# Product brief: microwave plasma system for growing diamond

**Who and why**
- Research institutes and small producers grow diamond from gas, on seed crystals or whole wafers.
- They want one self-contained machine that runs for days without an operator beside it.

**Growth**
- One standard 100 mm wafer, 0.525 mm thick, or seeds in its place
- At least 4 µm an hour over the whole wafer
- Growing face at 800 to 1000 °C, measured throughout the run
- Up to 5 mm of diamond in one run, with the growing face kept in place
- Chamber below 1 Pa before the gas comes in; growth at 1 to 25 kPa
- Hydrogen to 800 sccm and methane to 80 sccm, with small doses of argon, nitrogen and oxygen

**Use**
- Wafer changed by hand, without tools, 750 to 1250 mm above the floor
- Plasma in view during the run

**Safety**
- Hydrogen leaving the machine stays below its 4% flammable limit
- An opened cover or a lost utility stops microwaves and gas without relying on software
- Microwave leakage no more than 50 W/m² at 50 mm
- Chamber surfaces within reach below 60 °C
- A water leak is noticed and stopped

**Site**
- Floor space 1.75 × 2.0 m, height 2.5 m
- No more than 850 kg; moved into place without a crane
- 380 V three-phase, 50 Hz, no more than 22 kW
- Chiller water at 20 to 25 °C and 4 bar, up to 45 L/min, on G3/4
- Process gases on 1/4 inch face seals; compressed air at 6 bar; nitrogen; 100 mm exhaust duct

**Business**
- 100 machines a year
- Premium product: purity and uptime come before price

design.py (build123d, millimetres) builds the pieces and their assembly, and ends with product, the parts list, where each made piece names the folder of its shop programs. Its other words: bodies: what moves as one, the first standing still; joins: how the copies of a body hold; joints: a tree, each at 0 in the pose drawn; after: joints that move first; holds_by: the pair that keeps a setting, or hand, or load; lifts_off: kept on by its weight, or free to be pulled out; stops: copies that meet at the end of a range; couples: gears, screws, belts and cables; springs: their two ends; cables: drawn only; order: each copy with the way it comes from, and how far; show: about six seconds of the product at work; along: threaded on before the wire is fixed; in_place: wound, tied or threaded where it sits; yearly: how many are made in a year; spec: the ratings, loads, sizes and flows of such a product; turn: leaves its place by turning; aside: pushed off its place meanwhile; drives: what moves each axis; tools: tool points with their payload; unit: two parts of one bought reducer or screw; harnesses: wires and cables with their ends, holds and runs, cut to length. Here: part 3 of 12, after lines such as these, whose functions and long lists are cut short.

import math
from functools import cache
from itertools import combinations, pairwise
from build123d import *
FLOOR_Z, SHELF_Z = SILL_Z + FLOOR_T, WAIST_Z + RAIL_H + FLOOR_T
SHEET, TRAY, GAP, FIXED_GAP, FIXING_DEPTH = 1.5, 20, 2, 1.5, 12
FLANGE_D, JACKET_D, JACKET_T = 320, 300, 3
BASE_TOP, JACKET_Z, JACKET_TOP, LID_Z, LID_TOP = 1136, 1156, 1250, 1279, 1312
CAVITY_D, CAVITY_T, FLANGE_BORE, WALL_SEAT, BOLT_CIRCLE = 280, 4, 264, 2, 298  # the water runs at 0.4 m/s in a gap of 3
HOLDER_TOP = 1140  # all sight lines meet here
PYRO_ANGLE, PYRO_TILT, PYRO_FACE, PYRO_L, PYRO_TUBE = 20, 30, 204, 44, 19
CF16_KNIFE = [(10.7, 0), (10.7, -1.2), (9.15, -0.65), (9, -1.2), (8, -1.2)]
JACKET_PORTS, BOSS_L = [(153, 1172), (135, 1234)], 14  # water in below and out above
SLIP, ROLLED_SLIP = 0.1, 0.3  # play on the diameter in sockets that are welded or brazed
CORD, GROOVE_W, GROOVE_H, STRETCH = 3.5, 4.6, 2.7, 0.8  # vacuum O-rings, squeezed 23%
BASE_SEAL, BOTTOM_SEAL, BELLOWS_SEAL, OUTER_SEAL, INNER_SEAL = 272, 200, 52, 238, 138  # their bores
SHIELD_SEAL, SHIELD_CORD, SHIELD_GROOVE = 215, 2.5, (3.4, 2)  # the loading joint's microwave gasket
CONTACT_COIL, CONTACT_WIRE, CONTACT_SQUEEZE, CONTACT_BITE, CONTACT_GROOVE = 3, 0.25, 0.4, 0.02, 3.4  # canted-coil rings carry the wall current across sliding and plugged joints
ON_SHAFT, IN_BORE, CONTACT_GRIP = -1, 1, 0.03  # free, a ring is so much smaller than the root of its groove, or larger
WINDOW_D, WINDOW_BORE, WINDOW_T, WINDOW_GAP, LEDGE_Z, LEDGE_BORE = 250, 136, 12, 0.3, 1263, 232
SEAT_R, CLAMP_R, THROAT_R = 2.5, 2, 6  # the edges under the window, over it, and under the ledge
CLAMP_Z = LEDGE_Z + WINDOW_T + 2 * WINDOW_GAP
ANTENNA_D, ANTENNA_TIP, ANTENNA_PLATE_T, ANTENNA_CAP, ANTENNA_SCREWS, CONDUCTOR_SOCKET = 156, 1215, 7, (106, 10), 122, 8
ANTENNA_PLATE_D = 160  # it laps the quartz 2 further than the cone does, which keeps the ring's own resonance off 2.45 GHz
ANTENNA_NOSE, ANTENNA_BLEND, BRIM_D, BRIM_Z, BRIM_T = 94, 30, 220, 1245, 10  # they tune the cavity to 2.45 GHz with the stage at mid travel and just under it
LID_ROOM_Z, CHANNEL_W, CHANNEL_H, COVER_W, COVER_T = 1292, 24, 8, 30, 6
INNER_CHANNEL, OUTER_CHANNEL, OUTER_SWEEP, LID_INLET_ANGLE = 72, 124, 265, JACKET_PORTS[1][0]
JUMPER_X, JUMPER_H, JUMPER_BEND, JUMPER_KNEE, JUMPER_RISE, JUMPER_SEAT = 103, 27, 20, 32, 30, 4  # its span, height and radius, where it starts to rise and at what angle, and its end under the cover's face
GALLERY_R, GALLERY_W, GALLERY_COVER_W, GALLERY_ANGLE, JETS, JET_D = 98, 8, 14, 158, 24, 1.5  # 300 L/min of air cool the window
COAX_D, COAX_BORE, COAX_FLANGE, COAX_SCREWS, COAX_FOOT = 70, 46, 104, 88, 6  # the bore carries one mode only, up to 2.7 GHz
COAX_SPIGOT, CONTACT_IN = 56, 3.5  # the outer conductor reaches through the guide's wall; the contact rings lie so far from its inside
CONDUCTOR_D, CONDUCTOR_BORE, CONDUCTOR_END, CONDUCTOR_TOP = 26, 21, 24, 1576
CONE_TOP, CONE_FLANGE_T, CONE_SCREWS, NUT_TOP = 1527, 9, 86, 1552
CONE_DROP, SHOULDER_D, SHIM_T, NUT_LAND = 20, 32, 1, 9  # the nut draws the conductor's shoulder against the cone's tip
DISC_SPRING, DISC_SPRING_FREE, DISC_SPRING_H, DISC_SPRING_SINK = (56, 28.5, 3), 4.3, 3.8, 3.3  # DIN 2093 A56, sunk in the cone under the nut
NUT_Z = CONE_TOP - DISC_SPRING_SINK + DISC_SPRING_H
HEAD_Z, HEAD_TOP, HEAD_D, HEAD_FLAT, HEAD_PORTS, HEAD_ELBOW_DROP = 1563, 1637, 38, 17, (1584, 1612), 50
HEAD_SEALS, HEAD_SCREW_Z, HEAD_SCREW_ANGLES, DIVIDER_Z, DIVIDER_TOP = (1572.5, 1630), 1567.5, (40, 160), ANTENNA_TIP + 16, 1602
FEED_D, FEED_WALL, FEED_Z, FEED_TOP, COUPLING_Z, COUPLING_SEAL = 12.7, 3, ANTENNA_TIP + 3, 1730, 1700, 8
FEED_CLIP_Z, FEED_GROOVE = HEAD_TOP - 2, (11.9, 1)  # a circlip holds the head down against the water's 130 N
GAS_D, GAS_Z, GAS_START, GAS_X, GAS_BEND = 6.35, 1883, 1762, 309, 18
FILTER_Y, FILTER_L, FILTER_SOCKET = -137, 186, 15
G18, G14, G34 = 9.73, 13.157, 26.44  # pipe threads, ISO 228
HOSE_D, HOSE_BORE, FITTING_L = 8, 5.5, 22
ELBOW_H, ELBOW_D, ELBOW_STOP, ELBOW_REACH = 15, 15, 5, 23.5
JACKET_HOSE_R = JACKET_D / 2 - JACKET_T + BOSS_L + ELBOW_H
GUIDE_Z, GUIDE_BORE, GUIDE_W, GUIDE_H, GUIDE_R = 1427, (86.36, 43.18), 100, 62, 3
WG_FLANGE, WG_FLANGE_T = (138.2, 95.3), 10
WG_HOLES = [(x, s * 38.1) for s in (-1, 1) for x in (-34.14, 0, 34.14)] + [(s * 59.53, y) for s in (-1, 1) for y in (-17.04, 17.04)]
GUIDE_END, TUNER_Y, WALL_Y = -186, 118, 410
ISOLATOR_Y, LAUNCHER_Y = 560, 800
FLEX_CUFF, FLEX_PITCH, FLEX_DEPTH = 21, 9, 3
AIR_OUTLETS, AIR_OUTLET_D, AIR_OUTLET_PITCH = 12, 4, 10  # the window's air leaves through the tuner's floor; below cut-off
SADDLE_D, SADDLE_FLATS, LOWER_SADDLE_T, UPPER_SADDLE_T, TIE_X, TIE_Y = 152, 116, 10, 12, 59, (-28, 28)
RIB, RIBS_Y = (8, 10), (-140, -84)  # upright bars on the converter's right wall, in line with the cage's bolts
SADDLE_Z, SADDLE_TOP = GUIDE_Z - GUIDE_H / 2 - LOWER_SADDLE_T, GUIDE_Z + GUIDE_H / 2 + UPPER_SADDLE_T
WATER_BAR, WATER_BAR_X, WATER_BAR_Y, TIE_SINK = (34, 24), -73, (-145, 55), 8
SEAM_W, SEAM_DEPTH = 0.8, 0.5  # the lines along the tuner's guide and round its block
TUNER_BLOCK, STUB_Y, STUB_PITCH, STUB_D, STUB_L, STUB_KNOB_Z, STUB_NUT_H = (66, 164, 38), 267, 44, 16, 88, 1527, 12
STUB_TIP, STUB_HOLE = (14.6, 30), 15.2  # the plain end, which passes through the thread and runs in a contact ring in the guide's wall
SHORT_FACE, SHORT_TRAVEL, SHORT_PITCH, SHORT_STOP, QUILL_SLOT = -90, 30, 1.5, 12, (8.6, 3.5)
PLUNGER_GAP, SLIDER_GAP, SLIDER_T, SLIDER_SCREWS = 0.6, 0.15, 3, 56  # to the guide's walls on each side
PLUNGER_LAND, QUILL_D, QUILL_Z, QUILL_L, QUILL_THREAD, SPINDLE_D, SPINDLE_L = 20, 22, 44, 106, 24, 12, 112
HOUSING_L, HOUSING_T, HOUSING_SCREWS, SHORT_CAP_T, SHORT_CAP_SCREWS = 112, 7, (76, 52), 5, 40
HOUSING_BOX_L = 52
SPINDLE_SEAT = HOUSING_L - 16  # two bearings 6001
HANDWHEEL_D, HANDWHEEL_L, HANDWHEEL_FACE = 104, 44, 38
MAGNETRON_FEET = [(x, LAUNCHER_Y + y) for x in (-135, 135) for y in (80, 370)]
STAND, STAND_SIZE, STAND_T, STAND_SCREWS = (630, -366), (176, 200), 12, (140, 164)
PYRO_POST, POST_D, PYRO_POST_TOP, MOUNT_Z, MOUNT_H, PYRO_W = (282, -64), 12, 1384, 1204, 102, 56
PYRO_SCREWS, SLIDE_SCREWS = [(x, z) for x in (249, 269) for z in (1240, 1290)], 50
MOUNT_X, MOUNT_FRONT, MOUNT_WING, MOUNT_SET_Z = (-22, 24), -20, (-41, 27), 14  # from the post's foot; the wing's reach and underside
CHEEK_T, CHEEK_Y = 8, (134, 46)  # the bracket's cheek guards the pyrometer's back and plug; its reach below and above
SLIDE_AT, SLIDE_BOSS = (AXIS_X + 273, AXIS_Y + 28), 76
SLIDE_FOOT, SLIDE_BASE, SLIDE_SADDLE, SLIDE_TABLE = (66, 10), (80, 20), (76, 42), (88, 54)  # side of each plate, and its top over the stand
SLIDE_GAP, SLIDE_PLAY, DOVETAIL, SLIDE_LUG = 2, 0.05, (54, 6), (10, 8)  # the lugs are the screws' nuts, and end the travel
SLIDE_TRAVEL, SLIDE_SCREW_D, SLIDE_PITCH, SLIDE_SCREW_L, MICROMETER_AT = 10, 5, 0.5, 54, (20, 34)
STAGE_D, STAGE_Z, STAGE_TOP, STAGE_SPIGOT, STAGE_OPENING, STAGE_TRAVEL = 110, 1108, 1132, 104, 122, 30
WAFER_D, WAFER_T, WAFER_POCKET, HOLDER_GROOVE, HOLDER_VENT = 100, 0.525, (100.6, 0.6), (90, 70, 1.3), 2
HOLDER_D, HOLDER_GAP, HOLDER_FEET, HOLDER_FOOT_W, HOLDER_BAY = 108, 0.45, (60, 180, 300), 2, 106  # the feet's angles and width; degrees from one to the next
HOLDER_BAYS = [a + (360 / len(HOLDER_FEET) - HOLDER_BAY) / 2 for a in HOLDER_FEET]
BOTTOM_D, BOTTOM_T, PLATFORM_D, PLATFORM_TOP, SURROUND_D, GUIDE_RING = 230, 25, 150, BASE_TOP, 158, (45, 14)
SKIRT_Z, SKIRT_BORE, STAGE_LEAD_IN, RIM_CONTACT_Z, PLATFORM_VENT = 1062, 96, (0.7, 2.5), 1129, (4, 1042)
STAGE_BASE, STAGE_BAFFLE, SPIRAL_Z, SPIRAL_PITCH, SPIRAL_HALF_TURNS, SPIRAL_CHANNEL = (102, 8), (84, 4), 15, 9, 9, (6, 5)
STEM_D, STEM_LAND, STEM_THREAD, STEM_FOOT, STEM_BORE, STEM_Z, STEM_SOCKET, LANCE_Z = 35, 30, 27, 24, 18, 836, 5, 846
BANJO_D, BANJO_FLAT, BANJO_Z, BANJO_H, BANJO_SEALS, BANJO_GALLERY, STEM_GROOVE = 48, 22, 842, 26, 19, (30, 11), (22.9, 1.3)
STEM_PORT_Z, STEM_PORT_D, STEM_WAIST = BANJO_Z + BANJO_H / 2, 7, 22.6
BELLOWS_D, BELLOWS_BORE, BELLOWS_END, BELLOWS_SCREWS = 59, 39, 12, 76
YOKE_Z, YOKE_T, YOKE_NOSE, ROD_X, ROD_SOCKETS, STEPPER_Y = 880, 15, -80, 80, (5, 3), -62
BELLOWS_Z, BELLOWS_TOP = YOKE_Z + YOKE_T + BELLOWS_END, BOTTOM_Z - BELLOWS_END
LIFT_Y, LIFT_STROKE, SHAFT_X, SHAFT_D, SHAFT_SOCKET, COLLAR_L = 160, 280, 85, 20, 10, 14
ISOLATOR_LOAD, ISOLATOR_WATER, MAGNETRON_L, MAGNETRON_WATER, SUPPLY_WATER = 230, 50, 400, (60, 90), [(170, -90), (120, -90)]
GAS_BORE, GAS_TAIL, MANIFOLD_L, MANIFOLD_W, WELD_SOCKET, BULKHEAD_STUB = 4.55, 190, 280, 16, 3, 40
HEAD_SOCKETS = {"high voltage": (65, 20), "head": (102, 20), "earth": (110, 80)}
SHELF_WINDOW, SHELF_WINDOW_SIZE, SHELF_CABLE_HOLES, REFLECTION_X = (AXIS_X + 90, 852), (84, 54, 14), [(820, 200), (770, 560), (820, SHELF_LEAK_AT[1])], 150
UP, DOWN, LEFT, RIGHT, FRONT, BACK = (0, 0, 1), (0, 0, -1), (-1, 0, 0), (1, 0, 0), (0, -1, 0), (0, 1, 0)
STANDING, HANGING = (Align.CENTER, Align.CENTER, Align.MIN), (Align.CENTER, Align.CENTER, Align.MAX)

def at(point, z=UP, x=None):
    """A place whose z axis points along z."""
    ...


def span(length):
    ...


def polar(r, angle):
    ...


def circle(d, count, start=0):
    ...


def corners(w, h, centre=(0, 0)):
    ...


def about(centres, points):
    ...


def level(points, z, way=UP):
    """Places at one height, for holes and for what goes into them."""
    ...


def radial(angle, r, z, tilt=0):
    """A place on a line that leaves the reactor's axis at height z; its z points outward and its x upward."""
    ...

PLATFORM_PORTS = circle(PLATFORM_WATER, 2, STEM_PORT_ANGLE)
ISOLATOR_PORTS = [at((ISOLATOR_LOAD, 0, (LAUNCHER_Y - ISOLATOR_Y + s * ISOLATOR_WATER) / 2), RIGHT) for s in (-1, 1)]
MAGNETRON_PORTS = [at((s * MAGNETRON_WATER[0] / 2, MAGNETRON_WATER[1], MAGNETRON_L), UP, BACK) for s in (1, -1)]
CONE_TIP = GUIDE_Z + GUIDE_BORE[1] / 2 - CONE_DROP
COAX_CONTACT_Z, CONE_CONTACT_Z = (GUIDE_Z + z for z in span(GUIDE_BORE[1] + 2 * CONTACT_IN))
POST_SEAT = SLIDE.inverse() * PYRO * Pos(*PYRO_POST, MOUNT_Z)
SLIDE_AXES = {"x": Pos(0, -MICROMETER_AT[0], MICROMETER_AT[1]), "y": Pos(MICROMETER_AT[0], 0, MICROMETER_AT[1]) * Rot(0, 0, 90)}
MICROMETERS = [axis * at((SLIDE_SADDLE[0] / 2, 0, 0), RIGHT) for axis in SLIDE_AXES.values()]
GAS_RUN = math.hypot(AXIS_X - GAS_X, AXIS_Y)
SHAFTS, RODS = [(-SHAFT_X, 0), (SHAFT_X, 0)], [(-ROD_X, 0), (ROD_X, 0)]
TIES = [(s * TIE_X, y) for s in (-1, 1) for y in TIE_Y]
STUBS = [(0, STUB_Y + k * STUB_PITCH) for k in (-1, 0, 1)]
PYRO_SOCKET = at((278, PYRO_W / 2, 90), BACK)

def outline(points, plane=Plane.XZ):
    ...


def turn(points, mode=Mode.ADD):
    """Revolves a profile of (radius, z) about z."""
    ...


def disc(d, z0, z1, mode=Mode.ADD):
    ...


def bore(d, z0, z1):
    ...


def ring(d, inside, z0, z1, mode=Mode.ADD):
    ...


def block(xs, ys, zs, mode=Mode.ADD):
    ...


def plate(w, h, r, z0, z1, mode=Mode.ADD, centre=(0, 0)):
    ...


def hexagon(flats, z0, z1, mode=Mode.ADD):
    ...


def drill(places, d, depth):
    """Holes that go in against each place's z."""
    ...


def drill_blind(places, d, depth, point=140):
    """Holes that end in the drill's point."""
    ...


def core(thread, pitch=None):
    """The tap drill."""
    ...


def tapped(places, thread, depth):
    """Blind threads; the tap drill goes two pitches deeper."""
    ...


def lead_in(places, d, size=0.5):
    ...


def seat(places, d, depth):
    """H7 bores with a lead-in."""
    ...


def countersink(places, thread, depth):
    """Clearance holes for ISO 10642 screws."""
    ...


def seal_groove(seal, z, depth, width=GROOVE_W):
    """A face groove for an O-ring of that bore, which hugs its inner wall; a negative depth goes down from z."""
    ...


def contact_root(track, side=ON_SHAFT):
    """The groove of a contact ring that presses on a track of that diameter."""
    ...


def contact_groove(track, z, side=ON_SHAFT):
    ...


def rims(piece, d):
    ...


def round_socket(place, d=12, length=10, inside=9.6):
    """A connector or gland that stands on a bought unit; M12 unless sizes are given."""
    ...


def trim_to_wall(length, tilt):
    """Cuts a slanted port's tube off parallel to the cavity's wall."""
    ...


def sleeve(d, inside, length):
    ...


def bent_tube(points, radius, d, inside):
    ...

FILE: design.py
def make_pyrometer_port():  # CF16 flange with tapped holes
    with BuildPart() as port:
        turn([(8, -PYRO_L - 6), (PYRO_TUBE / 2, -PYRO_L - 6), (PYRO_TUBE / 2, -7.5), (17, -7.5), (17, 0), *CF16_KNIFE])
        chamfer(rims(port, 34), 0.5)
        drill(level(circle(27, 6, 30), 0), 4, 7.5)  # M4
        trim_to_wall(PYRO_L, PYRO_TILT)
    return port.part


def make_lid():
    top, spigot = LID_TOP - LID_Z, CLAMP_Z - LID_Z
    floor = top - COVER_T - CHANNEL_H
    with BuildPart() as lid:
        disc(FLANGE_D, 2, top)
        chamfer(rims(lid, FLANGE_D), 1)
        disc(FLANGE_D - 8, 0, 2)
        disc(WINDOW_D + 0.8, spigot, 0)
        chamfer(rims(lid, WINDOW_D + 0.8).sort_by(Axis.Z)[0], 0.5)
        bore(LEDGE_BORE, spigot, LID_ROOM_Z - LID_Z)
        fillet(rims(lid, LEDGE_BORE).sort_by(Axis.Z)[0], CLAMP_R)
        bore(COAX_BORE, 0, top)
        seat([at((0, 0, top))], COAX_FLANGE + 0.1, COAX_FOOT)
        seal_groove(OUTER_SEAL, spigot, GROOVE_H - WINDOW_GAP)
        for r, w in ((INNER_CHANNEL, COVER_W), (GALLERY_R, GALLERY_COVER_W), (OUTER_CHANNEL, COVER_W)):
            ring(2 * r + w, 2 * r - w, top - COVER_T, top, Mode.SUBTRACT)
        for r, w in ((INNER_CHANNEL, CHANNEL_W), (GALLERY_R, GALLERY_W)):
            ring(2 * r + w, 2 * r - w, floor, top, Mode.SUBTRACT)
        drill(level(circle(2 * GALLERY_R, JETS), floor), JET_D, floor)  # they blow straight down on the window
        with BuildSketch(Plane.XY.offset(floor)):  # the outer channel runs from its inlet round the front to the jumper
            SlotArc(CenterArc((0, 0), OUTER_CHANNEL, LID_INLET_ANGLE, OUTER_SWEEP), CHANNEL_W)
        extrude(amount=CHANNEL_H, dir=UP, mode=Mode.SUBTRACT)
        drill(level(circle(BOLT_CIRCLE, 12, 15), top), 9, top)
        drill(level(circle(BOLT_CIRCLE, 12, 15), top), 14, 9)
        drill(level(circle(COAX_SCREWS, 6, 40), top - COAX_FOOT), 6, 14)  # M6
    return lid.part


def channel_cover(r, ports, w=COVER_W):
    with BuildPart() as cover:
        ring(2 * r + w - ROLLED_SLIP, 2 * r - w + ROLLED_SLIP, 0, COVER_T)
        drill(level(ports, COVER_T), G18, COVER_T)
    return cover.part


def make_inner_cover():
    return channel_cover(INNER_CHANNEL, [(0, y) for y in (-INNER_CHANNEL, INNER_CHANNEL)])


def make_outer_cover():
    with BuildPart() as cover:
        add(channel_cover(OUTER_CHANNEL, [polar(OUTER_CHANNEL, LID_INLET_ANGLE)]))
        drill(level([(JUMPER_X, INNER_CHANNEL)], COVER_T), G14, COVER_T)
    return cover.part


def make_air_cover():
    return channel_cover(GALLERY_R, [polar(GALLERY_R, GALLERY_ANGLE)], GALLERY_COVER_W)


def make_water_elbow():
    """Its thread points to -z, and the hose goes in from +x."""
    with BuildPart() as elbow:
        disc(G18, -6, 0)
        hexagon(13, 0, 5)
        disc(ELBOW_D - 2, 5, ELBOW_H)
        with Locations(at((-ELBOW_D / 2, 0, ELBOW_H), RIGHT)):
            Cylinder(ELBOW_D / 2, ELBOW_REACH + ELBOW_D / 2 - 2.5, align=STANDING)
            Cylinder(6, ELBOW_REACH + ELBOW_D / 2, align=STANDING)  # release collar
        chamfer(rims(elbow, ELBOW_D), 0.8)
        bore(HOSE_BORE, -6, ELBOW_H)
        mouth = [at((ELBOW_REACH, 0, ELBOW_H), RIGHT)]
        drill(mouth, 6, ELBOW_REACH + 3)
        drill(mouth, HOSE_D, ELBOW_REACH - ELBOW_STOP)
    return elbow.part


def make_jumper_fitting():
    """Low and straight: the hose seats inside its G1/4 thread."""
    with BuildPart() as fitting:
        disc(G14, -COVER_T, 0)
        hexagon(16, 0, 4)
        disc(13, 4, 7)  # release collar
        bore(HOSE_BORE, -COVER_T, 0)
        bore(HOSE_D, -JUMPER_SEAT, 7)
    return fitting.part


def make_lid_jumper():
    """It arches up from the inner channel's elbow, and down into the outer channel."""
    crest = JUMPER_KNEE + (JUMPER_H - ELBOW_H) / math.tan(math.radians(JUMPER_RISE))
    way = [(ELBOW_STOP, ELBOW_H), (JUMPER_KNEE, ELBOW_H), (crest, JUMPER_H), (JUMPER_X, JUMPER_H), (JUMPER_X, -JUMPER_SEAT)]
    return bent_tube([(x, 0, z) for x, z in way], JUMPER_BEND, HOSE_D, HOSE_BORE)


def make_jacket_hose():  # from the jacket's outlet over the rim to the lid
    way = [(OUTER_CHANNEL + ELBOW_STOP, ELBOW_H), (JACKET_HOSE_R, ELBOW_H), (JACKET_HOSE_R, JACKET_PORTS[1][1] + ELBOW_STOP - LID_TOP)]
    return bent_tube([(r, 0, z) for r, z in way], 3.5 * HOSE_D, HOSE_D, HOSE_BORE)


def make_converter_hose():
    run = math.hypot(*HOSE_RUN)
    return bent_tube([(ELBOW_STOP, 0, ELBOW_H), (run, 0, ELBOW_H), (run, 0, GUIDE_Z - LID_TOP - ELBOW_STOP)], 72, HOSE_D, HOSE_BORE)


# Window and antenna

def make_window_ring():
    return sleeve(WINDOW_D, WINDOW_BORE, WINDOW_T)


def make_antenna_cone():
    """Its brim hides the window and both its seals from the plasma. At mid travel the field at nose, brim and seats is under 0.7 of that on the wafer before ignition."""
    ledge, top, brim = (z - ANTENNA_TIP for z in (LEDGE_Z, CLAMP_Z, BRIM_Z))
    with BuildPart() as cone:
        turn([(3, 0), (ANTENNA_NOSE / 2, 0), (BRIM_D / 2, brim), (BRIM_D / 2, brim + BRIM_T), (ANTENNA_D / 2, brim + BRIM_T), (ANTENNA_D / 2, ledge),
              (WINDOW_BORE / 2 - 0.5, ledge), (WINDOW_BORE / 2 - 0.5, top), (50, top), (50, 16), (20, 10), (3, 10)])
        fillet(rims(cone, ANTENNA_NOSE), ANTENNA_BLEND)
        fillet(rims(cone, BRIM_D), BRIM_T / 2)
        fillet(rims(cone, ANTENNA_D), SEAT_R)
        chamfer(rims(cone, 6).sort_by(Axis.Z)[0], 1.5)
        bore(ANTENNA_CAP[0] + SLIP, top - ANTENNA_CAP[1], top)
        bore(FEED_D + SLIP, FEED_Z - ANTENNA_TIP, top)
        seal_groove(INNER_SEAL, ledge, WINDOW_GAP - GROOVE_H)
        tapped(level(circle(ANTENNA_SCREWS, 6), top), 5, 15)
    return cone.part


def make_antenna_cap():
    d, t = ANTENNA_CAP
    with BuildPart() as cap:
        ring(d, CONDUCTOR_BORE, 0, t)
        chamfer(rims(cap, d).sort_by(Axis.Z)[0], 0.5)
        bore(CONDUCTOR_D + SLIP, t - CONDUCTOR_SOCKET, t)
    return cap.part


def make_antenna_plate():
    with BuildPart() as top:
        ring(ANTENNA_PLATE_D, SHOULDER_D + 1, 0, ANTENNA_PLATE_T)
        fillet(rims(top, ANTENNA_PLATE_D).sort_by(Axis.Z)[-1], 3)
        fillet(rims(top, ANTENNA_PLATE_D).sort_by(Axis.Z)[0], CLAMP_R)
        seal_groove(INNER_SEAL, 0, GROOVE_H - WINDOW_GAP)
        countersink(level(circle(ANTENNA_SCREWS, 6), ANTENNA_PLATE_T), 5, ANTENNA_PLATE_T)
    return top.part


def make_inner_conductor():
    shoulder = CONE_TIP - SHIM_T - CONDUCTOR_Z
    with BuildPart() as tube:
        disc(CONDUCTOR_D, 0, NUT_TOP - NUT_LAND - CONDUCTOR_Z)  # M26 x 1.5 at its top
        chamfer(rims(tube, CONDUCTOR_D), 0.5)
        turn([(0, shoulder - 12), (CONDUCTOR_D / 2, shoulder - 12), (SHOULDER_D / 2, shoulder - 2), (SHOULDER_D / 2, shoulder), (0, shoulder)])
        disc(CONDUCTOR_END, 0, CONDUCTOR_TOP - CONDUCTOR_Z)
        chamfer(tube.edges().sort_by(Axis.Z)[-1], 0.6)
        bore(CONDUCTOR_BORE, 0, CONDUCTOR_TOP - CONDUCTOR_Z)
    return tube.part

def make_antenna_shim():
    """Lapped to the measured stack, so that both ledges under the window lie level within 0.05. It carries the conductor's current."""
    return sleeve(SHOULDER_D, CONDUCTOR_D + 0.8, SHIM_T)


def make_divider_tube():  # water goes down inside it and comes back outside
    return sleeve(18, 16, DIVIDER_TOP - DIVIDER_Z)


def make_feed_tube():
    top, inside, clip = FEED_TOP - FEED_Z, FEED_D / 2 - FEED_WALL, FEED_CLIP_Z - FEED_Z
    with BuildPart() as tube:
        turn([(inside, 0), (FEED_D / 2, 0), (FEED_D / 2, top - 1.5), (FEED_D / 2 - 0.6, top), (inside, top)])  # a lead-in for the O-rings
        ring(FEED_D, FEED_GROOVE[0], clip, clip + FEED_GROOVE[1], Mode.SUBTRACT)
    return tube.part


def make_feed_circlip():
    t, eyes = 0.9, [polar(7.9, angle) for angle in span(32)]
    with BuildPart() as clip:
        disc(15, 0, t)
        with Locations(*eyes):
            Cylinder(1.5, t, align=STANDING)
        drill(level(eyes, t), 1.2, t)
        bore(FEED_GROOVE[0], 0, t)
        block((0, 10), span(1.6), (0, t), Mode.SUBTRACT)
    return clip.part


def make_disc_spring():  # as fitted
    d, inside, t = DISC_SPRING
    with BuildPart() as spring:
        turn([(d / 2, 0), (d / 2, t), (inside / 2, DISC_SPRING_H), (inside / 2, DISC_SPRING_H - t)])
    return spring.part


def make_antenna_nut():
    """130 degrees past finger-tight press the disc spring by 0.5: 6.2 kN on the shoulder, whatever the friction. Vacuum on the antenna (1.7 kN), the window's
    share (1.3) and weight (0.1) take half of that off the shim. None of it passes through the window."""
    with BuildPart() as nut:
        ring(50, CONDUCTOR_D, 0, NUT_TOP - NUT_Z)
        chamfer(rims(nut, 50), 1)
        block(span(46), span(60), (0, 30), Mode.INTERSECT)  # spanner flats
        drill([at((-23, 0, NUT_TOP - NUT_LAND / 2 - NUT_Z), LEFT)], 4, 12)  # M4; a set screw locks it above the thread
    return nut.part


def make_water_head():
    top = HEAD_TOP - HEAD_Z
    with BuildPart() as head:
        ring(HEAD_D, FEED_D + 0.1, 0, top)
        chamfer(rims(head, HEAD_D), 2)
        seat([at((0, 0, 0), DOWN)], CONDUCTOR_END + 0.1, CONDUCTOR_TOP - HEAD_Z)
        bore(22, 0, DIVIDER_TOP - HEAD_Z - 8)
        bore(18.1, 0, DIVIDER_TOP - HEAD_Z)
        bore(16, 0, top - 15)
        bore(24, FEED_CLIP_Z - HEAD_Z - 0.5, top)  # the circlip lies below the top
        for d, z in zip((CONDUCTOR_END, FEED_D), HEAD_SEALS):
            bore(d + 3.2, z - HEAD_Z - 1.3, z - HEAD_Z + 1.3)
        block(span(HEAD_D), (HEAD_FLAT, HEAD_D), (0, top), Mode.SUBTRACT)
        drill([at((0, HEAD_FLAT, z - HEAD_Z), BACK) for z in HEAD_PORTS], G18, HEAD_FLAT)
        drill([radial(a, HEAD_D / 2, HEAD_SCREW_Z - HEAD_Z) for a in HEAD_SCREW_ANGLES], 4, 8)  # M4
    return head.part


def make_gas_coupling():
    with BuildPart() as coupling:
        disc(31, 0, 54)
        chamfer(rims(coupling, 31), 1.5)
        disc(15, 54, 65)
        hexagon(14.3, 65, 83)
        bore(FEED_D, 0, 52)  # it slides down the feed tube to free the gas tube
        bore(FEED_D + 3.2, COUPLING_SEAL - 1.3, COUPLING_SEAL + 1.3)
        bore(GAS_BORE, 0, 83)
        bore(GAS_D, GAS_START - COUPLING_Z, 83)
    return coupling.part


def make_gas_tube():
    return bent_tube(gas_tube_way(), GAS_BEND, GAS_D, GAS_BORE)


def gas_tube_way():
    rise = GAS_Z - GAS_START
    return [(0, 0, 0), (0, 0, rise), (0, GAS_RUN + FILTER_Y + FILTER_SOCKET, rise)]


def make_gas_filter():
    """Along z, from the nut on the reactor's side through the wall."""
    with BuildPart() as body:
        hexagon(14.3, 0, 16)
        disc(12, 16, FILTER_L - 16)
        hexagon(19, 26, 44)
        hexagon(24, 50, 72)
        hexagon(14.3, FILTER_L - 16, FILTER_L)
        bore(GAS_BORE, 0, FILTER_L)
        bore(GAS_D, 0, FILTER_SOCKET)
        bore(GAS_D, FILTER_L - FILTER_SOCKET, FILTER_L)
    return body.part


def make_gas_filter_shell():
    with BuildPart() as shell:
        turn([(6, 72), (13, 72), (20, 86), (20, 124), (17, 128), (6, 128)])
    return shell.part


def make_gas_grommet():
    with BuildPart() as grommet:
        turn([(6.5, -4), (11, -4), (11, -SHEET), (10, -SHEET), (10, 0), (27, 0), (26, 4), (20, 7), (6.5, 7)])
    return grommet.part


# Microwave line

def make_outer_conductor():
    foot = LID_TOP - COAX_FOOT
    h, tip = SADDLE_Z - foot, GUIDE_Z - GUIDE_BORE[1] / 2 - foot
    with BuildPart() as tube:
        disc(COAX_D, 0, h)
        disc(COAX_FLANGE, 0, COAX_FOOT)
        disc(COAX_FLANGE, h - 8, h)
        disc(COAX_SPIGOT - 0.1, h, tip)  # through saddle and wall, so that no current crosses the saddle's faces
        chamfer(rims(tube, COAX_FLANGE) + rims(tube, COAX_SPIGOT - 0.1).group_by(Axis.Z)[-1], 0.5)
        contact_groove(COAX_SPIGOT, COAX_CONTACT_Z - foot)
        bore(COAX_BORE, 0, tip)
        drill(level(circle(COAX_SCREWS, 6, 40), COAX_FOOT), 6.6, COAX_FOOT)
        drill(level(circle(COAX_SCREWS, 4, 55), h), 5, 8)  # M5
    return tube.part


def guide_tube(y0, y1):
    """Heavy-wall WR340 along y."""
    with BuildSketch(Plane((0, y0, 0), RIGHT, BACK)) as section:
        RectangleRounded(GUIDE_W, GUIDE_H, GUIDE_R)
        Rectangle(*GUIDE_BORE, mode=Mode.SUBTRACT)
    extrude(section.sketch, y1 - y0)


def make_converter_guide():
    with BuildPart() as guide:
        guide_tube(GUIDE_END, TUNER_Y)
        seat([at((0, 0, GUIDE_H / 2))], COAX_BORE, GUIDE_H / 2)
        seat([at((0, 0, -GUIDE_H / 2), DOWN)], COAX_SPIGOT, GUIDE_H / 2)
        tapped([at((x, GUIDE_END, z), FRONT) for x, z in corners(*HOUSING_SCREWS)], 4, 11)
    return guide.part


def make_tuner_guide():
    with BuildPart() as guide:
        ends = (TUNER_Y - STUB_Y, WALL_Y - STUB_Y)
        guide_tube(*ends)
        for x in span(GUIDE_W):
            block((x - SEAM_DEPTH, x + SEAM_DEPTH), ends, span(SEAM_W), Mode.SUBTRACT)
        stubs = about([(0, -STUB_Y)], STUBS)
        drill(level(stubs, GUIDE_H / 2), STUB_HOLE, GUIDE_H / 2)
        drill(level(stubs, CONE_CONTACT_Z + CONTACT_GROOVE / 2 - GUIDE_Z), contact_root(STUB_TIP[0], IN_BORE), CONTACT_GROOVE)
        drill(level([(0, (k - (AIR_OUTLETS - 1) / 2) * AIR_OUTLET_PITCH) for k in range(AIR_OUTLETS)], -GUIDE_H / 2, DOWN), AIR_OUTLET_D, GUIDE_H / 2)
    return guide.part


def make_flexible_guide():
    """Along z. It takes up 3 mm and 2 degrees between the reactor on the bench and the generator on the shelf."""
    length = ISOLATOR_Y - WALL_Y
    with BuildPart() as guide:
        plate(GUIDE_W - 2 * FLEX_DEPTH, GUIDE_H - 2 * FLEX_DEPTH, GUIDE_R, 0, length)
        for z in range(FLEX_CUFF, length - FLEX_CUFF + 1, FLEX_PITCH):
            plate(GUIDE_W, GUIDE_H, GUIDE_R + FLEX_DEPTH, z - FLEX_PITCH / 4, z + FLEX_PITCH / 4)
        guide_flange(0, 6)
        guide_flange(length - WG_FLANGE_T)
        block(span(GUIDE_BORE[0]), span(GUIDE_BORE[1]), (0, length), Mode.SUBTRACT)
    return guide.part


def guide_flange(z0, hole=6.6):
    """CPR340 flange, with clear or M6 holes."""
    plate(*WG_FLANGE, 6, z0, z0 + WG_FLANGE_T)
    drill(level(WG_HOLES, z0 + WG_FLANGE_T), hole, WG_FLANGE_T)


def make_guide_flange():
    with BuildPart() as flange:
        guide_flange(-WG_FLANGE_T)
        plate(GUIDE_W + 0.1, GUIDE_H + 0.1, GUIDE_R, -WG_FLANGE_T, 0, Mode.SUBTRACT)
    return flange.part


def make_converter_rib():
    with BuildPart() as rib:
        block((0, RIB[0]), span(RIB[1]), span(GUIDE_H - 2 * GUIDE_R))
    return rib.part


def saddle(t, hole):
    """A round plate of the cage about the coaxial line; its flats leave room for the flange's screws."""
    with BuildSketch() as shape:
        Circle(SADDLE_D / 2)
        Rectangle(2 * SADDLE_D, SADDLE_FLATS, mode=Mode.INTERSECT)
    extrude(shape.sketch, t)
    bore(hole, 0, t)


def make_lower_saddle():
    with BuildPart() as lower:
        saddle(LOWER_SADDLE_T, COAX_SPIGOT)
        drill(level(TIES, LOWER_SADDLE_T), 8, LOWER_SADDLE_T)  # M8
        countersink(level(circle(COAX_SCREWS, 4, 55), LOWER_SADDLE_T), 5, LOWER_SADDLE_T)
    return lower.part


def make_upper_saddle():
    with BuildPart() as upper:
        saddle(UPPER_SADDLE_T, COAX_BORE)
        lead_in([at((0, 0, UPPER_SADDLE_T))], COAX_BORE)
        drill(level(TIES, UPPER_SADDLE_T), 9, UPPER_SADDLE_T)
        drill(level(TIES, UPPER_SADDLE_T), 14, TIE_SINK)
        drill(level(circle(CONE_SCREWS, 6, 30), UPPER_SADDLE_T), 6, UPPER_SADDLE_T)  # M6
    return upper.part


def make_water_bar():
    """Cools the converter's left wall; its origin lies on the water's bore."""
    side = -GUIDE_W / 2 - WATER_BAR_X
    with BuildPart() as bar:
        block((side - WATER_BAR[0], side), WATER_BAR_Y, span(WATER_BAR[1]))
        ends = [at((0, WATER_BAR_Y[0], 0), FRONT), at((0, WATER_BAR_Y[1], 0), BACK)]
        drill(ends[:1], core(G18), WATER_BAR_Y[1] - WATER_BAR_Y[0])
        drill(ends, G18, 9)
        drill(level([(-TIE_X - WATER_BAR_X, y) for y in TIE_Y], WATER_BAR[1] / 2), 9, WATER_BAR[1])
    return bar.part


def make_converter_cone():
    wall = GUIDE_Z + GUIDE_BORE[1] / 2 - SADDLE_TOP
    top, r = CONE_TOP - SADDLE_TOP, CONDUCTOR_D / 2 + 0.05
    with BuildPart() as cone:
        turn([(r, wall - CONE_DROP), (17, wall - CONE_DROP), (COAX_BORE / 2 - 0.05, wall), (COAX_BORE / 2 - 0.05, 0), (50, 0), (50, CONE_FLANGE_T),
              (36, CONE_FLANGE_T), (36, top - 1), (35, top), (r, top)])
        drill(level(circle(CONE_SCREWS, 6, 30), CONE_FLANGE_T), 6.6, CONE_FLANGE_T)
        contact_groove(COAX_BORE, CONE_CONTACT_Z - SADDLE_TOP)
        bore(DISC_SPRING[0] + 0.5, top - DISC_SPRING_SINK, top)
    return cone.part


def make_tuner_block():
    w, length, h = TUNER_BLOCK
    with BuildPart() as body:
        Box(w, length, h, align=STANDING)
        with BuildSketch(Plane.XY.offset(h / 2)):
            Rectangle(w, length)
            Rectangle(w - 2 * SEAM_DEPTH, length - 2 * SEAM_DEPTH, mode=Mode.SUBTRACT)
        extrude(amount=SEAM_W / 2, both=True, mode=Mode.SUBTRACT)
        drill(level(about([(0, -STUB_Y)], STUBS), h), STUB_D, h)  # M16 x 1
    return body.part


def make_tuning_stub():
    """Its current leaves by the contact ring on the plain end, so that the thread carries none, locked or slack."""
    with BuildPart() as stub:
        disc(38, 0, 8)  # knurled
        chamfer(rims(stub, 38), 1)
        disc(STUB_D, STUB_TIP[1] - STUB_L, 0)  # M16 x 1
        chamfer(stub.edges().sort_by(Axis.Z)[0], (STUB_D - STUB_TIP[0]) / 2)
        disc(STUB_TIP[0], -STUB_L, 0)
        fillet(stub.edges().sort_by(Axis.Z)[0], 3)
        ring(STUB_D, STUB_D - 1.6, -2, 0, Mode.SUBTRACT)  # thread relief
    return stub.part


def turned_nut(thread, flats, high):
    r, corner = flats / 2, flats / math.sqrt(3) + 0.5
    slope = (corner - r + 0.5) * math.tan(math.radians(30))
    with BuildPart() as nut:
        hexagon(flats, 0, high)
        turn([(0, 0), (r - 0.5, 0), (corner, slope), (corner, high - slope), (r - 0.5, high), (0, high)], Mode.INTERSECT)
        bore(thread, 0, high)
    return nut.part


def make_stub_nut():  # M16 x 1
    return turned_nut(STUB_D, 27, STUB_NUT_H)


def make_short_housing():
    """A plain box of the guide's section, and the barrel for quill and spindle."""
    with BuildPart() as housing:
        plate(GUIDE_W, GUIDE_H, GUIDE_R, 0, HOUSING_BOX_L)
        turn([(0, 0), (28, 0), (28, 62), (26, 64), (26, HOUSING_L), (0, HOUSING_L)])
        seat([at((0, 0, 0), DOWN)], QUILL_D, HOUSING_L)
        bore(24, SPINDLE_SEAT - 6, HOUSING_L)
        seat([at((0, 0, HOUSING_L))], 28, HOUSING_L - SPINDLE_SEAT)
        drill(level(corners(*HOUSING_SCREWS), HOUSING_BOX_L), 4.5, HOUSING_BOX_L)
        drill(level(corners(*HOUSING_SCREWS), HOUSING_BOX_L), 8, HOUSING_BOX_L - HOUSING_T)
        tapped(level(circle(SHORT_CAP_SCREWS, 3, 90), HOUSING_L), 4, 10)
        drill([at((0, -GUIDE_H / 2, SHORT_STOP), FRONT)], 12, GUIDE_H / 2)  # M12 stop screw
    return housing.part


def make_short_cap():
    with BuildPart() as cap:
        ring(52, 24, 0, SHORT_CAP_T)
        chamfer(rims(cap, 52).sort_by(Axis.Z)[-1], 0.5)
        countersink(level(circle(SHORT_CAP_SCREWS, 3, 90), SHORT_CAP_T), 4, SHORT_CAP_T)
    return cap.part


def make_short_plunger():  # two lands with a choke between them
    (w, h), land = (side - 2 * PLUNGER_GAP for side in GUIDE_BORE), PLUNGER_LAND
    with BuildPart() as plunger:
        plate(w, h, 2, 0, land)
        plate(w - 24, h - 16, 4, land, 2 * land)
        plate(w, h, 2, 2 * land, 3 * land)
        seat([at((0, 0, 3 * land))], QUILL_D, 3 * land - QUILL_Z)
        tapped(level([(x, 0) for x in span(SLIDER_SCREWS)], 3 * land), 4, 7)
    return plunger.part


def make_short_slider():  # it runs in the guide behind the choke, and keeps the plunger off the walls
    with BuildPart() as slider:
        plate(*[side - 2 * SLIDER_GAP for side in GUIDE_BORE], 3, 0, SLIDER_T)
        bore(QUILL_D + 0.1, 0, SLIDER_T)
        drill(level([(x, 0) for x in span(SLIDER_SCREWS)], SLIDER_T), 4.5, SLIDER_T)
    return slider.part


def make_short_stop_screw():  # ISO 4028 M12 x 20; its origin is the tip of its dog point
    with BuildPart() as screw:
        turn([(0, 0), (4.25, 0), (4.25, 3), (5, 3), (6, 4), (6, 20), (0, 20)])
        hexagon(6, 12, 20, Mode.SUBTRACT)
    return screw.part


def make_short_quill():  # slides in the housing; the stop screw in its slot keeps it from turning
    with BuildPart() as quill:
        disc(QUILL_D - 0.05, 0, QUILL_L)
        chamfer(rims(quill, QUILL_D - 0.05), 0.5)
        bore(SPINDLE_D, 0, QUILL_L)  # M12 x 1.5
        drill_blind([at((0, 0, 0), DOWN)], SPINDLE_D + 0.5, QUILL_L - QUILL_THREAD)
        with BuildSketch(Plane((0, -QUILL_D / 2, SHORT_FACE - GUIDE_END + SHORT_STOP - QUILL_Z), UP, FRONT)):
            SlotCenterToCenter(2 * SHORT_TRAVEL, QUILL_SLOT[0])
        extrude(amount=-QUILL_SLOT[1], mode=Mode.SUBTRACT)
    return quill.part


def make_short_spindle():
    end = HOUSING_L + HANDWHEEL_FACE - SPINDLE_SEAT - 1
    with BuildPart() as spindle:
        disc(SPINDLE_D, -SPINDLE_L, end)
        chamfer(rims(spindle, SPINDLE_D), 1)
        disc(16, -4, 0)
        ring(SPINDLE_D, SPINDLE_D - 2.3, -8, -4, Mode.SUBTRACT)  # thread relief
        tapped([at((0, 0, end))], 5, 12)
        block((5, 7), span(SPINDLE_D), (20, end), Mode.SUBTRACT)  # flat for the handwheel
    return spindle.part


def make_handwheel():
    with BuildPart() as wheel:
        turn([(0, 0), (8.5, 0), (8.5, 7), (20, 7), (22, 24), (44, 29), (44, HANDWHEEL_FACE), (0, HANDWHEEL_FACE)])
        with Locations((0, 0, HANDWHEEL_L - 10)):
            Torus(HANDWHEEL_D / 2 - 10, 10)
        bore(12, 0, HANDWHEEL_L)
        block((5, 7), span(8), (6, HANDWHEEL_FACE))
    return wheel.part


def make_handwheel_ring():
    with BuildPart() as dial:
        turn([(19, 0), (29, 0), (29, 4), (19, 2)])
    return dial.part


def water_loop(ports):
    """Two G1/8 ports of a bought unit, and its cooling passage between them."""
    drill(ports, G18, 10)
    drill(ports, 8, 44)
    start, end = ((port * Pos(0, 0, -38)).position for port in ports)
    drill([Plane(start, z_dir=start - end).location], 7, (end - start).length)


def generator_sockets(places):
    """High voltage, filament with thermal cut-out (M23), and an M6 earth stud."""
    round_socket(places["high voltage"], 32, 25, 20)
    round_socket(places["head"], 23, 25, 19)
    with Locations(places["earth"]):
        Cylinder(7, 4, align=STANDING)
        Cylinder(3, 18, align=STANDING)


def make_isolator():  # circulator with its magnets and water load, along z
    length = LAUNCHER_Y - ISOLATOR_Y
    with BuildPart() as body:
        plate(GUIDE_W, GUIDE_H, GUIDE_R, 0, length)
        guide_flange(0, 6)
        guide_flange(length - WG_FLANGE_T)
        block((0, ISOLATOR_LOAD), span(GUIDE_H), (length / 2 - 50, length / 2 + 50))
        with Locations(at((0, 0, length / 2), BACK)):
            Cylinder(70, 120)
        block(span(GUIDE_BORE[0]), span(GUIDE_BORE[1]), (0, length), Mode.SUBTRACT)
        water_loop(ISOLATOR_PORTS)
        round_socket(at((REFLECTION_X, 0, length / 2 - 50), DOWN), 6.35, 10, 4.6)  # SMA of the reflected-power detector
    return body.part


def make_magnetron_head():  # launcher toward -z, y down
    foot = GUIDE_Z - SHELF_Z
    with BuildPart() as head:
        plate(GUIDE_W, GUIDE_H, GUIDE_R, 0, 50)
        guide_flange(0, 6)
        plate(240, 320, 6, 50, MAGNETRON_L, centre=(0, foot - 160))
        block(span(296), (foot - 4, foot), (60, 390))
        block(span(GUIDE_BORE[0]), span(GUIDE_BORE[1]), (0, 200), Mode.SUBTRACT)
        drill([at((x, foot, y - LAUNCHER_Y), BACK) for x, y in MAGNETRON_FEET], 8, 4)
        water_loop(MAGNETRON_PORTS)
        generator_sockets({name: Pos(*point, MAGNETRON_L) for name, point in HEAD_SOCKETS.items()})
        with Locations((0, -95, MAGNETRON_L)), GridLocations(14, 0, 9, 1):
            Box(7, 110, 6, mode=Mode.SUBTRACT)  # air for the filament's terminals
    return head.part


# Pyrometer

def make_stand_base():
    with BuildPart() as base:
        plate(*STAND_SIZE, 2, 0, STAND_T)
        chamfer(base.edges().group_by(Axis.Z)[-1], 1)
        drill(level(corners(*STAND_SCREWS), STAND_T), 6.6, STAND_T)
    return base.part


def make_stand_plate():
    with BuildPart() as top:
        plate(*STAND_SIZE, 2, 0, STAND_T)
        chamfer(top.edges().group_by(Axis.Z)[0], 1)
        drill(level(corners(*STAND_SCREWS), STAND_T), 6, STAND_T)  # M6
        countersink(level(corners(SLIDE_SCREWS, SLIDE_SCREWS, (SLIDE_AT[0] - STAND[0], SLIDE_AT[1] - STAND[1])), 0, DOWN), 5, STAND_T)
    return top.part


def dovetail(plane, z, length, mode=Mode.ADD):
    """A 60 degree rail that stands on the level z, or with play on its flanks, the groove that runs on it."""
    (w, h), play = DOVETAIL, SLIDE_PLAY * (mode == Mode.SUBTRACT)
    foot, head = w / 2 + play, w / 2 + play + h * math.tan(math.radians(30))
    extrude(outline([(-foot, z), (foot, z), (head, z + h), (-head, z + h)], plane), length / 2, both=True, mode=mode)


def slide_lug(axis, z0, z1):
    with Locations(SLIDE_AXES[axis] * Pos(0, 0, z0 - MICROMETER_AT[1])):
        Box(*SLIDE_LUG, z1 - z0, align=STANDING)
    drill([SLIDE_AXES[axis] * at((SLIDE_LUG[0] / 2, 0, 0), RIGHT)], SLIDE_SCREW_D, SLIDE_LUG[0])


def make_slide_foot():
    side, top = SLIDE_FOOT
    with BuildPart() as foot:
        plate(side, side, 3, 0, top)
        drill(level(corners(SLIDE_SCREWS, SLIDE_SCREWS), top), 5, top)
    return foot.part


def make_cross_slide():
    """The slide's base, with the rail along y."""
    side, top = SLIDE_BASE
    with BuildPart() as base:
        plate(side, side, 2, SLIDE_FOOT[1], top)
        dovetail(Plane.XZ, top, SLIDE_SADDLE[0])
        slide_lug("y", top, MICROMETER_AT[1] + SLIDE_LUG[1] / 2)
    return base.part


def make_slide_saddle():
    """It carries both micrometers."""
    side, top = SLIDE_SADDLE
    with BuildPart() as middle:
        plate(side, side, 2, SLIDE_BASE[1] + SLIDE_GAP / 2, top)
        dovetail(Plane.XZ, SLIDE_BASE[1], side, Mode.SUBTRACT)
        dovetail(Plane.YZ, top, side)
        with Locations(SLIDE_AXES["x"] * Pos(0, 0, 5), SLIDE_AXES["y"] * Pos(0, 0, -5)):
            Box(SLIDE_LUG[0] + 2 * SLIDE_TRAVEL, SLIDE_LUG[1] + 1, 20, mode=Mode.SUBTRACT)
        drill(MICROMETERS, SLIDE_SCREW_D + 2 * SLIDE_PLAY, SLIDE_SCREW_L + 0.5)
    return middle.part


def make_slide_table():
    side, top = SLIDE_TABLE
    with BuildPart() as table:
        plate(side, side, 2, SLIDE_SADDLE[1] + SLIDE_GAP, top)
        dovetail(Plane.YZ, SLIDE_SADDLE[1], side, Mode.SUBTRACT)
        slide_lug("x", MICROMETER_AT[1] - SLIDE_LUG[1] / 2, top)
        disc(SLIDE_BOSS, top, POST_SEAT.position.Z)
        drill([POST_SEAT], 8, 12)
    return table.part


def make_micrometer():
    """Thimble, ratchet and screw; 25 ticks of 0.02."""
    with BuildPart() as head:
        turn([(0, 0), (5, 0), (5, 8), (6.5, 8), (6.5, 18), (8.5, 22), (8.5, 38), (4, 39), (4, 46), (5, 46), (5, 56), (0, 56)])
        disc(SLIDE_SCREW_D, -SLIDE_SCREW_L, 0)
        with Locations((0, 0, 25)), PolarLocations(8.5, 25, 7.2):
            Box(0.4, 0.3, 4, mode=Mode.SUBTRACT)
    return head.part


def make_pyrometer_post():
    with BuildPart() as rod:
        disc(POST_D, 0, PYRO_POST_TOP - MOUNT_Z)
        chamfer(rod.edges().sort_by(Axis.Z)[-1], 2)
        turn([(0, 0), (3, 0), (3, -2.5), (4, -2.5), (4, -9), (3, -10), (0, -10)])  # M8 with its relief
    return rod.part


def make_pyrometer_mount():
    """An angle bracket; its origin lies on the post."""
    (near, back), (reach, under), seat_y = MOUNT_X, MOUNT_WING, -PYRO_POST[1] - PYRO_W / 2
    with BuildPart() as mount:
        block(MOUNT_X, (MOUNT_FRONT, seat_y), (0, MOUNT_H))
        block((reach, near), (MOUNT_FRONT, seat_y), (under, MOUNT_H))
        extrude(outline([(MOUNT_FRONT, 0), (CHEEK_Y[0], 0), (CHEEK_Y[0], 5), (CHEEK_Y[1], MOUNT_H), (MOUNT_FRONT, MOUNT_H)], Plane.YZ.offset(back)), CHEEK_T, dir=LEFT)
        bore(POST_D + 0.1, 0, MOUNT_H)
        screws = [at((x - PYRO_POST[0], MOUNT_FRONT, z - MOUNT_Z), FRONT) for x, z in PYRO_SCREWS]
        drill(screws, 5.5, seat_y - MOUNT_FRONT)
        drill(screws, 10, 4)
        drill([at((near, 0, MOUNT_SET_Z), LEFT)], 4, -near)  # M4 set screw
        drill([at((near, 0, MOUNT_SET_Z), LEFT)], 5, 8)
    return mount.part


def make_pyrometer():
    """Its origin is the spot that it measures."""
    lens = radial(0, 229, 0, PYRO_TILT)
    with BuildPart() as body:
        extrude(outline([(228, 164), (294, 164), (294, 70), (262, 70), (262, 89), (208, 89), (208, 98), (228, 110)]), PYRO_W / 2, both=True)
        fillet(body.edges().filter_by(Axis.Y), 3)
        with Locations(lens):
            Cylinder(19, 55, align=STANDING)
        with Locations(lens * Pos(0, 0, 5)):
            Cylinder(25, 26, align=STANDING)  # focus ring
        drill([lens * Rot(180, 0, 0)], 30, 4)
        drill([at((x, -PYRO_W / 2, z - HOLDER_TOP), FRONT) for x, z in PYRO_SCREWS], 5, 10)
        round_socket(PYRO_SOCKET)
    return body.part


# Stage

def make_wafer():
    with BuildPart() as wafer:
        disc(WAFER_D, 0, WAFER_T)
        block(span(WAFER_D), (-WAFER_D, -47.3), (0, 1), Mode.SUBTRACT)  # flat, 32.5 long
    return wafer.part


def make_holder():  # wafer pocket 100
    top, feet = HOLDER_TOP - STAGE_TOP, HOLDER_GROOVE[0] + HOLDER_FOOT_W
    with BuildPart() as holder:
        disc(HOLDER_D, -1.5, top)
        fillet(holder.edges().sort_by(Axis.Z)[-1], 2.5)
        bore(WAFER_POCKET[0], top - WAFER_POCKET[1], top)
        bore(STAGE_SPIGOT + 0.4, -1.5, HOLDER_GAP)
        with BuildSketch():
            Circle((feet + HOLDER_FOOT_W) / 2)
            Circle((feet - HOLDER_FOOT_W) / 2, mode=Mode.SUBTRACT)
            for start in HOLDER_BAYS:
                SlotArc(CenterArc((0, 0), feet / 2, start, HOLDER_BAY), 2 * HOLDER_FOOT_W, mode=Mode.SUBTRACT)
        extrude(amount=HOLDER_GAP, dir=UP)
        ring(*HOLDER_GROOVE[:2], 0, HOLDER_GROOVE[2], Mode.SUBTRACT)  # keeps the wafer's rim as hot as its middle
        block((sum(HOLDER_GROOVE[:2]) / 4, HOLDER_D), span(HOLDER_VENT), (-1.5, HOLDER_GROOVE[2]), Mode.SUBTRACT)
    return holder.part


def spiral_turns():
    """Middle and radius of each half turn of the stage's water channel, from the centre outward."""
    return [(SPIRAL_PITCH / 2 * (k % 2), SPIRAL_PITCH / 2 * k) for k in range(1, SPIRAL_HALF_TURNS + 1)]


def make_stage():
    top = STAGE_TOP - STAGE_Z
    with BuildPart() as stage:
        turn([(0, 0), (STAGE_D / 2, 0), (STAGE_D / 2, top - 2 - STAGE_LEAD_IN[1]), (STAGE_D / 2 - STAGE_LEAD_IN[0], top - 2), (0, top - 2)])
        disc(STAGE_SPIGOT, 0, top)
        chamfer(rims(stage, STAGE_SPIGOT).group_by(Axis.Z)[-1], 0.5)
        bore(STAGE_BASE[0] - 5, 0, SPIRAL_Z)
        bore(STAGE_BASE[0] + SLIP, 0, STAGE_BASE[1])
        with BuildSketch(Plane.XY.offset(SPIRAL_Z)):
            for k, (x, r) in enumerate(spiral_turns()):
                SlotArc(CenterArc((x, 0), r, 180 * (k + 1), 180), SPIRAL_CHANNEL[0])
        extrude(amount=SPIRAL_CHANNEL[1], dir=UP, mode=Mode.SUBTRACT)
    return stage.part


def make_stage_baffle():  # closes the spiral from below; the water comes back over its rim
    return sleeve(STAGE_BAFFLE[0], 10 + SLIP, STAGE_BAFFLE[1])


def make_stage_base():
    """Its skirt carries the stage's flank on downward, as the track of the platform's contact rings."""
    (d, t), foot = STAGE_BASE, SKIRT_Z - STAGE_Z
    with BuildPart() as base:
        ring(d, STEM_BORE, 0, t)
        chamfer(rims(base, d).sort_by(Axis.Z)[-1], 0.5)
        bore(STEM_D + SLIP, 0, STEM_SOCKET)
        ring(STAGE_D, SKIRT_BORE, foot, 0)
        chamfer(rims(base, STAGE_D).sort_by(Axis.Z)[0], 1)
    return base.part


def make_stage_stem():
    """The vacuum seal passes clear over the M27 x 1.5 and up a cone onto its land; the water seals pass over a waist at the cross hole."""
    steps = [(STEM_FOOT - 1.2, STEM_Z), (STEM_FOOT, STEM_Z + 1.5), (STEM_FOOT, STEM_PORT_Z - 6.5), (STEM_WAIST, STEM_PORT_Z - 4.5), (STEM_WAIST, STEM_PORT_Z + 4.5),
             (STEM_FOOT, STEM_PORT_Z + 6.5), (STEM_FOOT, BANJO_Z + BANJO_H), (STEM_THREAD - 1, BANJO_Z + BANJO_H), (STEM_THREAD, BANJO_Z + BANJO_H + 0.5),
             (STEM_THREAD, YOKE_Z + 6), (STEM_LAND, YOKE_Z + 10), (STEM_LAND, BELLOWS_Z), (STEM_D, BELLOWS_Z), (STEM_D, STAGE_Z + STEM_SOCKET),
             (STEM_BORE, STAGE_Z + STEM_SOCKET), (STEM_BORE, STEM_Z)]
    with BuildPart() as stem:
        turn([(d / 2, z - STEM_Z) for d, z in steps])
        chamfer(rims(stem, STEM_D).sort_by(Axis.Z)[-1], 0.5)
        ring(STEM_FOOT, STEM_GROOVE[0], BANJO_Z - STEM_GROOVE[1] - STEM_Z, BANJO_Z - STEM_Z, Mode.SUBTRACT)  # DIN 471
        drill([at((0, STEM_FOOT / 2, STEM_PORT_Z - STEM_Z), BACK)], STEM_PORT_D, STEM_FOOT)
    return stem.part

def make_stem_banjo():
    """Takes the water from the stem's cross hole; its G1/8 port has a flat 19 wide and 7 of thread."""
    (gallery, wide), middle = BANJO_GALLERY, BANJO_H / 2
    with BuildPart() as banjo:
        ring(BANJO_D, STEM_FOOT + 0.1, 0, BANJO_H)
        chamfer(rims(banjo, BANJO_D), 1)
        bore(gallery, middle - wide / 2, middle + wide / 2)
        for z in span(BANJO_SEALS):
            bore(STEM_FOOT + 3.2, middle + z - 1.3, middle + z + 1.3)
        block(span(BANJO_D), (BANJO_FLAT, BANJO_D), (0, BANJO_H), Mode.SUBTRACT)
        drill([at((0, BANJO_FLAT, middle), BACK)], G18, BANJO_FLAT)
    return banjo.part


def make_stem_circlip():
    t, eyes = 1.2, [polar(13.8, angle) for angle in span(26)]
    with BuildPart() as clip:
        disc(28.5, -t, 0)
        with Locations(*eyes):
            Cylinder(2.2, t, align=HANGING)
        drill(level(eyes, 0), 2, t)
        bore(STEM_GROOVE[0], -t, 0)
        block((0, 20), span(2), (-t, 0), Mode.SUBTRACT)
    return clip.part


def make_stem_plug():
    with BuildPart() as plug:
        ring(STEM_BORE - SLIP, core(G18), 0, 15)
        chamfer(rims(plug, STEM_BORE - SLIP).sort_by(Axis.Z)[-1], 0.5)
        bore(G18, 0, 8)
        bore(10 + SLIP, LANCE_Z - STEM_Z, 15)
    return plug.part


def make_water_lance():
    return sleeve(10, 8, STAGE_Z + SPIRAL_Z - LANCE_Z)


def make_stem_nut():  # M27 x 1.5
    return turned_nut(STEM_THREAD, 41, 10)


def make_bottom_plate():
    with BuildPart() as bottom:
        ring(BOTTOM_D, STEM_D + 3, 0, BOTTOM_T)
        chamfer(rims(bottom, BOTTOM_D), 1)
        seat([at((0, 0, 0), DOWN)], *GUIDE_RING)
        bore(PLATFORM_D, BOTTOM_T - WALL_SEAT, BOTTOM_T)
        seal_groove(BOTTOM_SEAL, BOTTOM_T, -GROOVE_H)
        seal_groove(SHIELD_SEAL, BOTTOM_T, -SHIELD_GROOVE[1], SHIELD_GROOVE[0])
        tapped(level(circle(BELLOWS_SCREWS, 6, 30), 0, DOWN), 5, 10)  # all blind holes open to the air side
        seat(level(RODS, 0, DOWN), SHAFT_D, ROD_SOCKETS[1])
        tapped(level(RODS, ROD_SOCKETS[1], DOWN), 8, 13)
        tapped(level(PLATFORM_PORTS, 0, DOWN), G18, 8)
        drill(level(PLATFORM_PORTS, 0, DOWN), 6, BOTTOM_T)
    return bottom.part
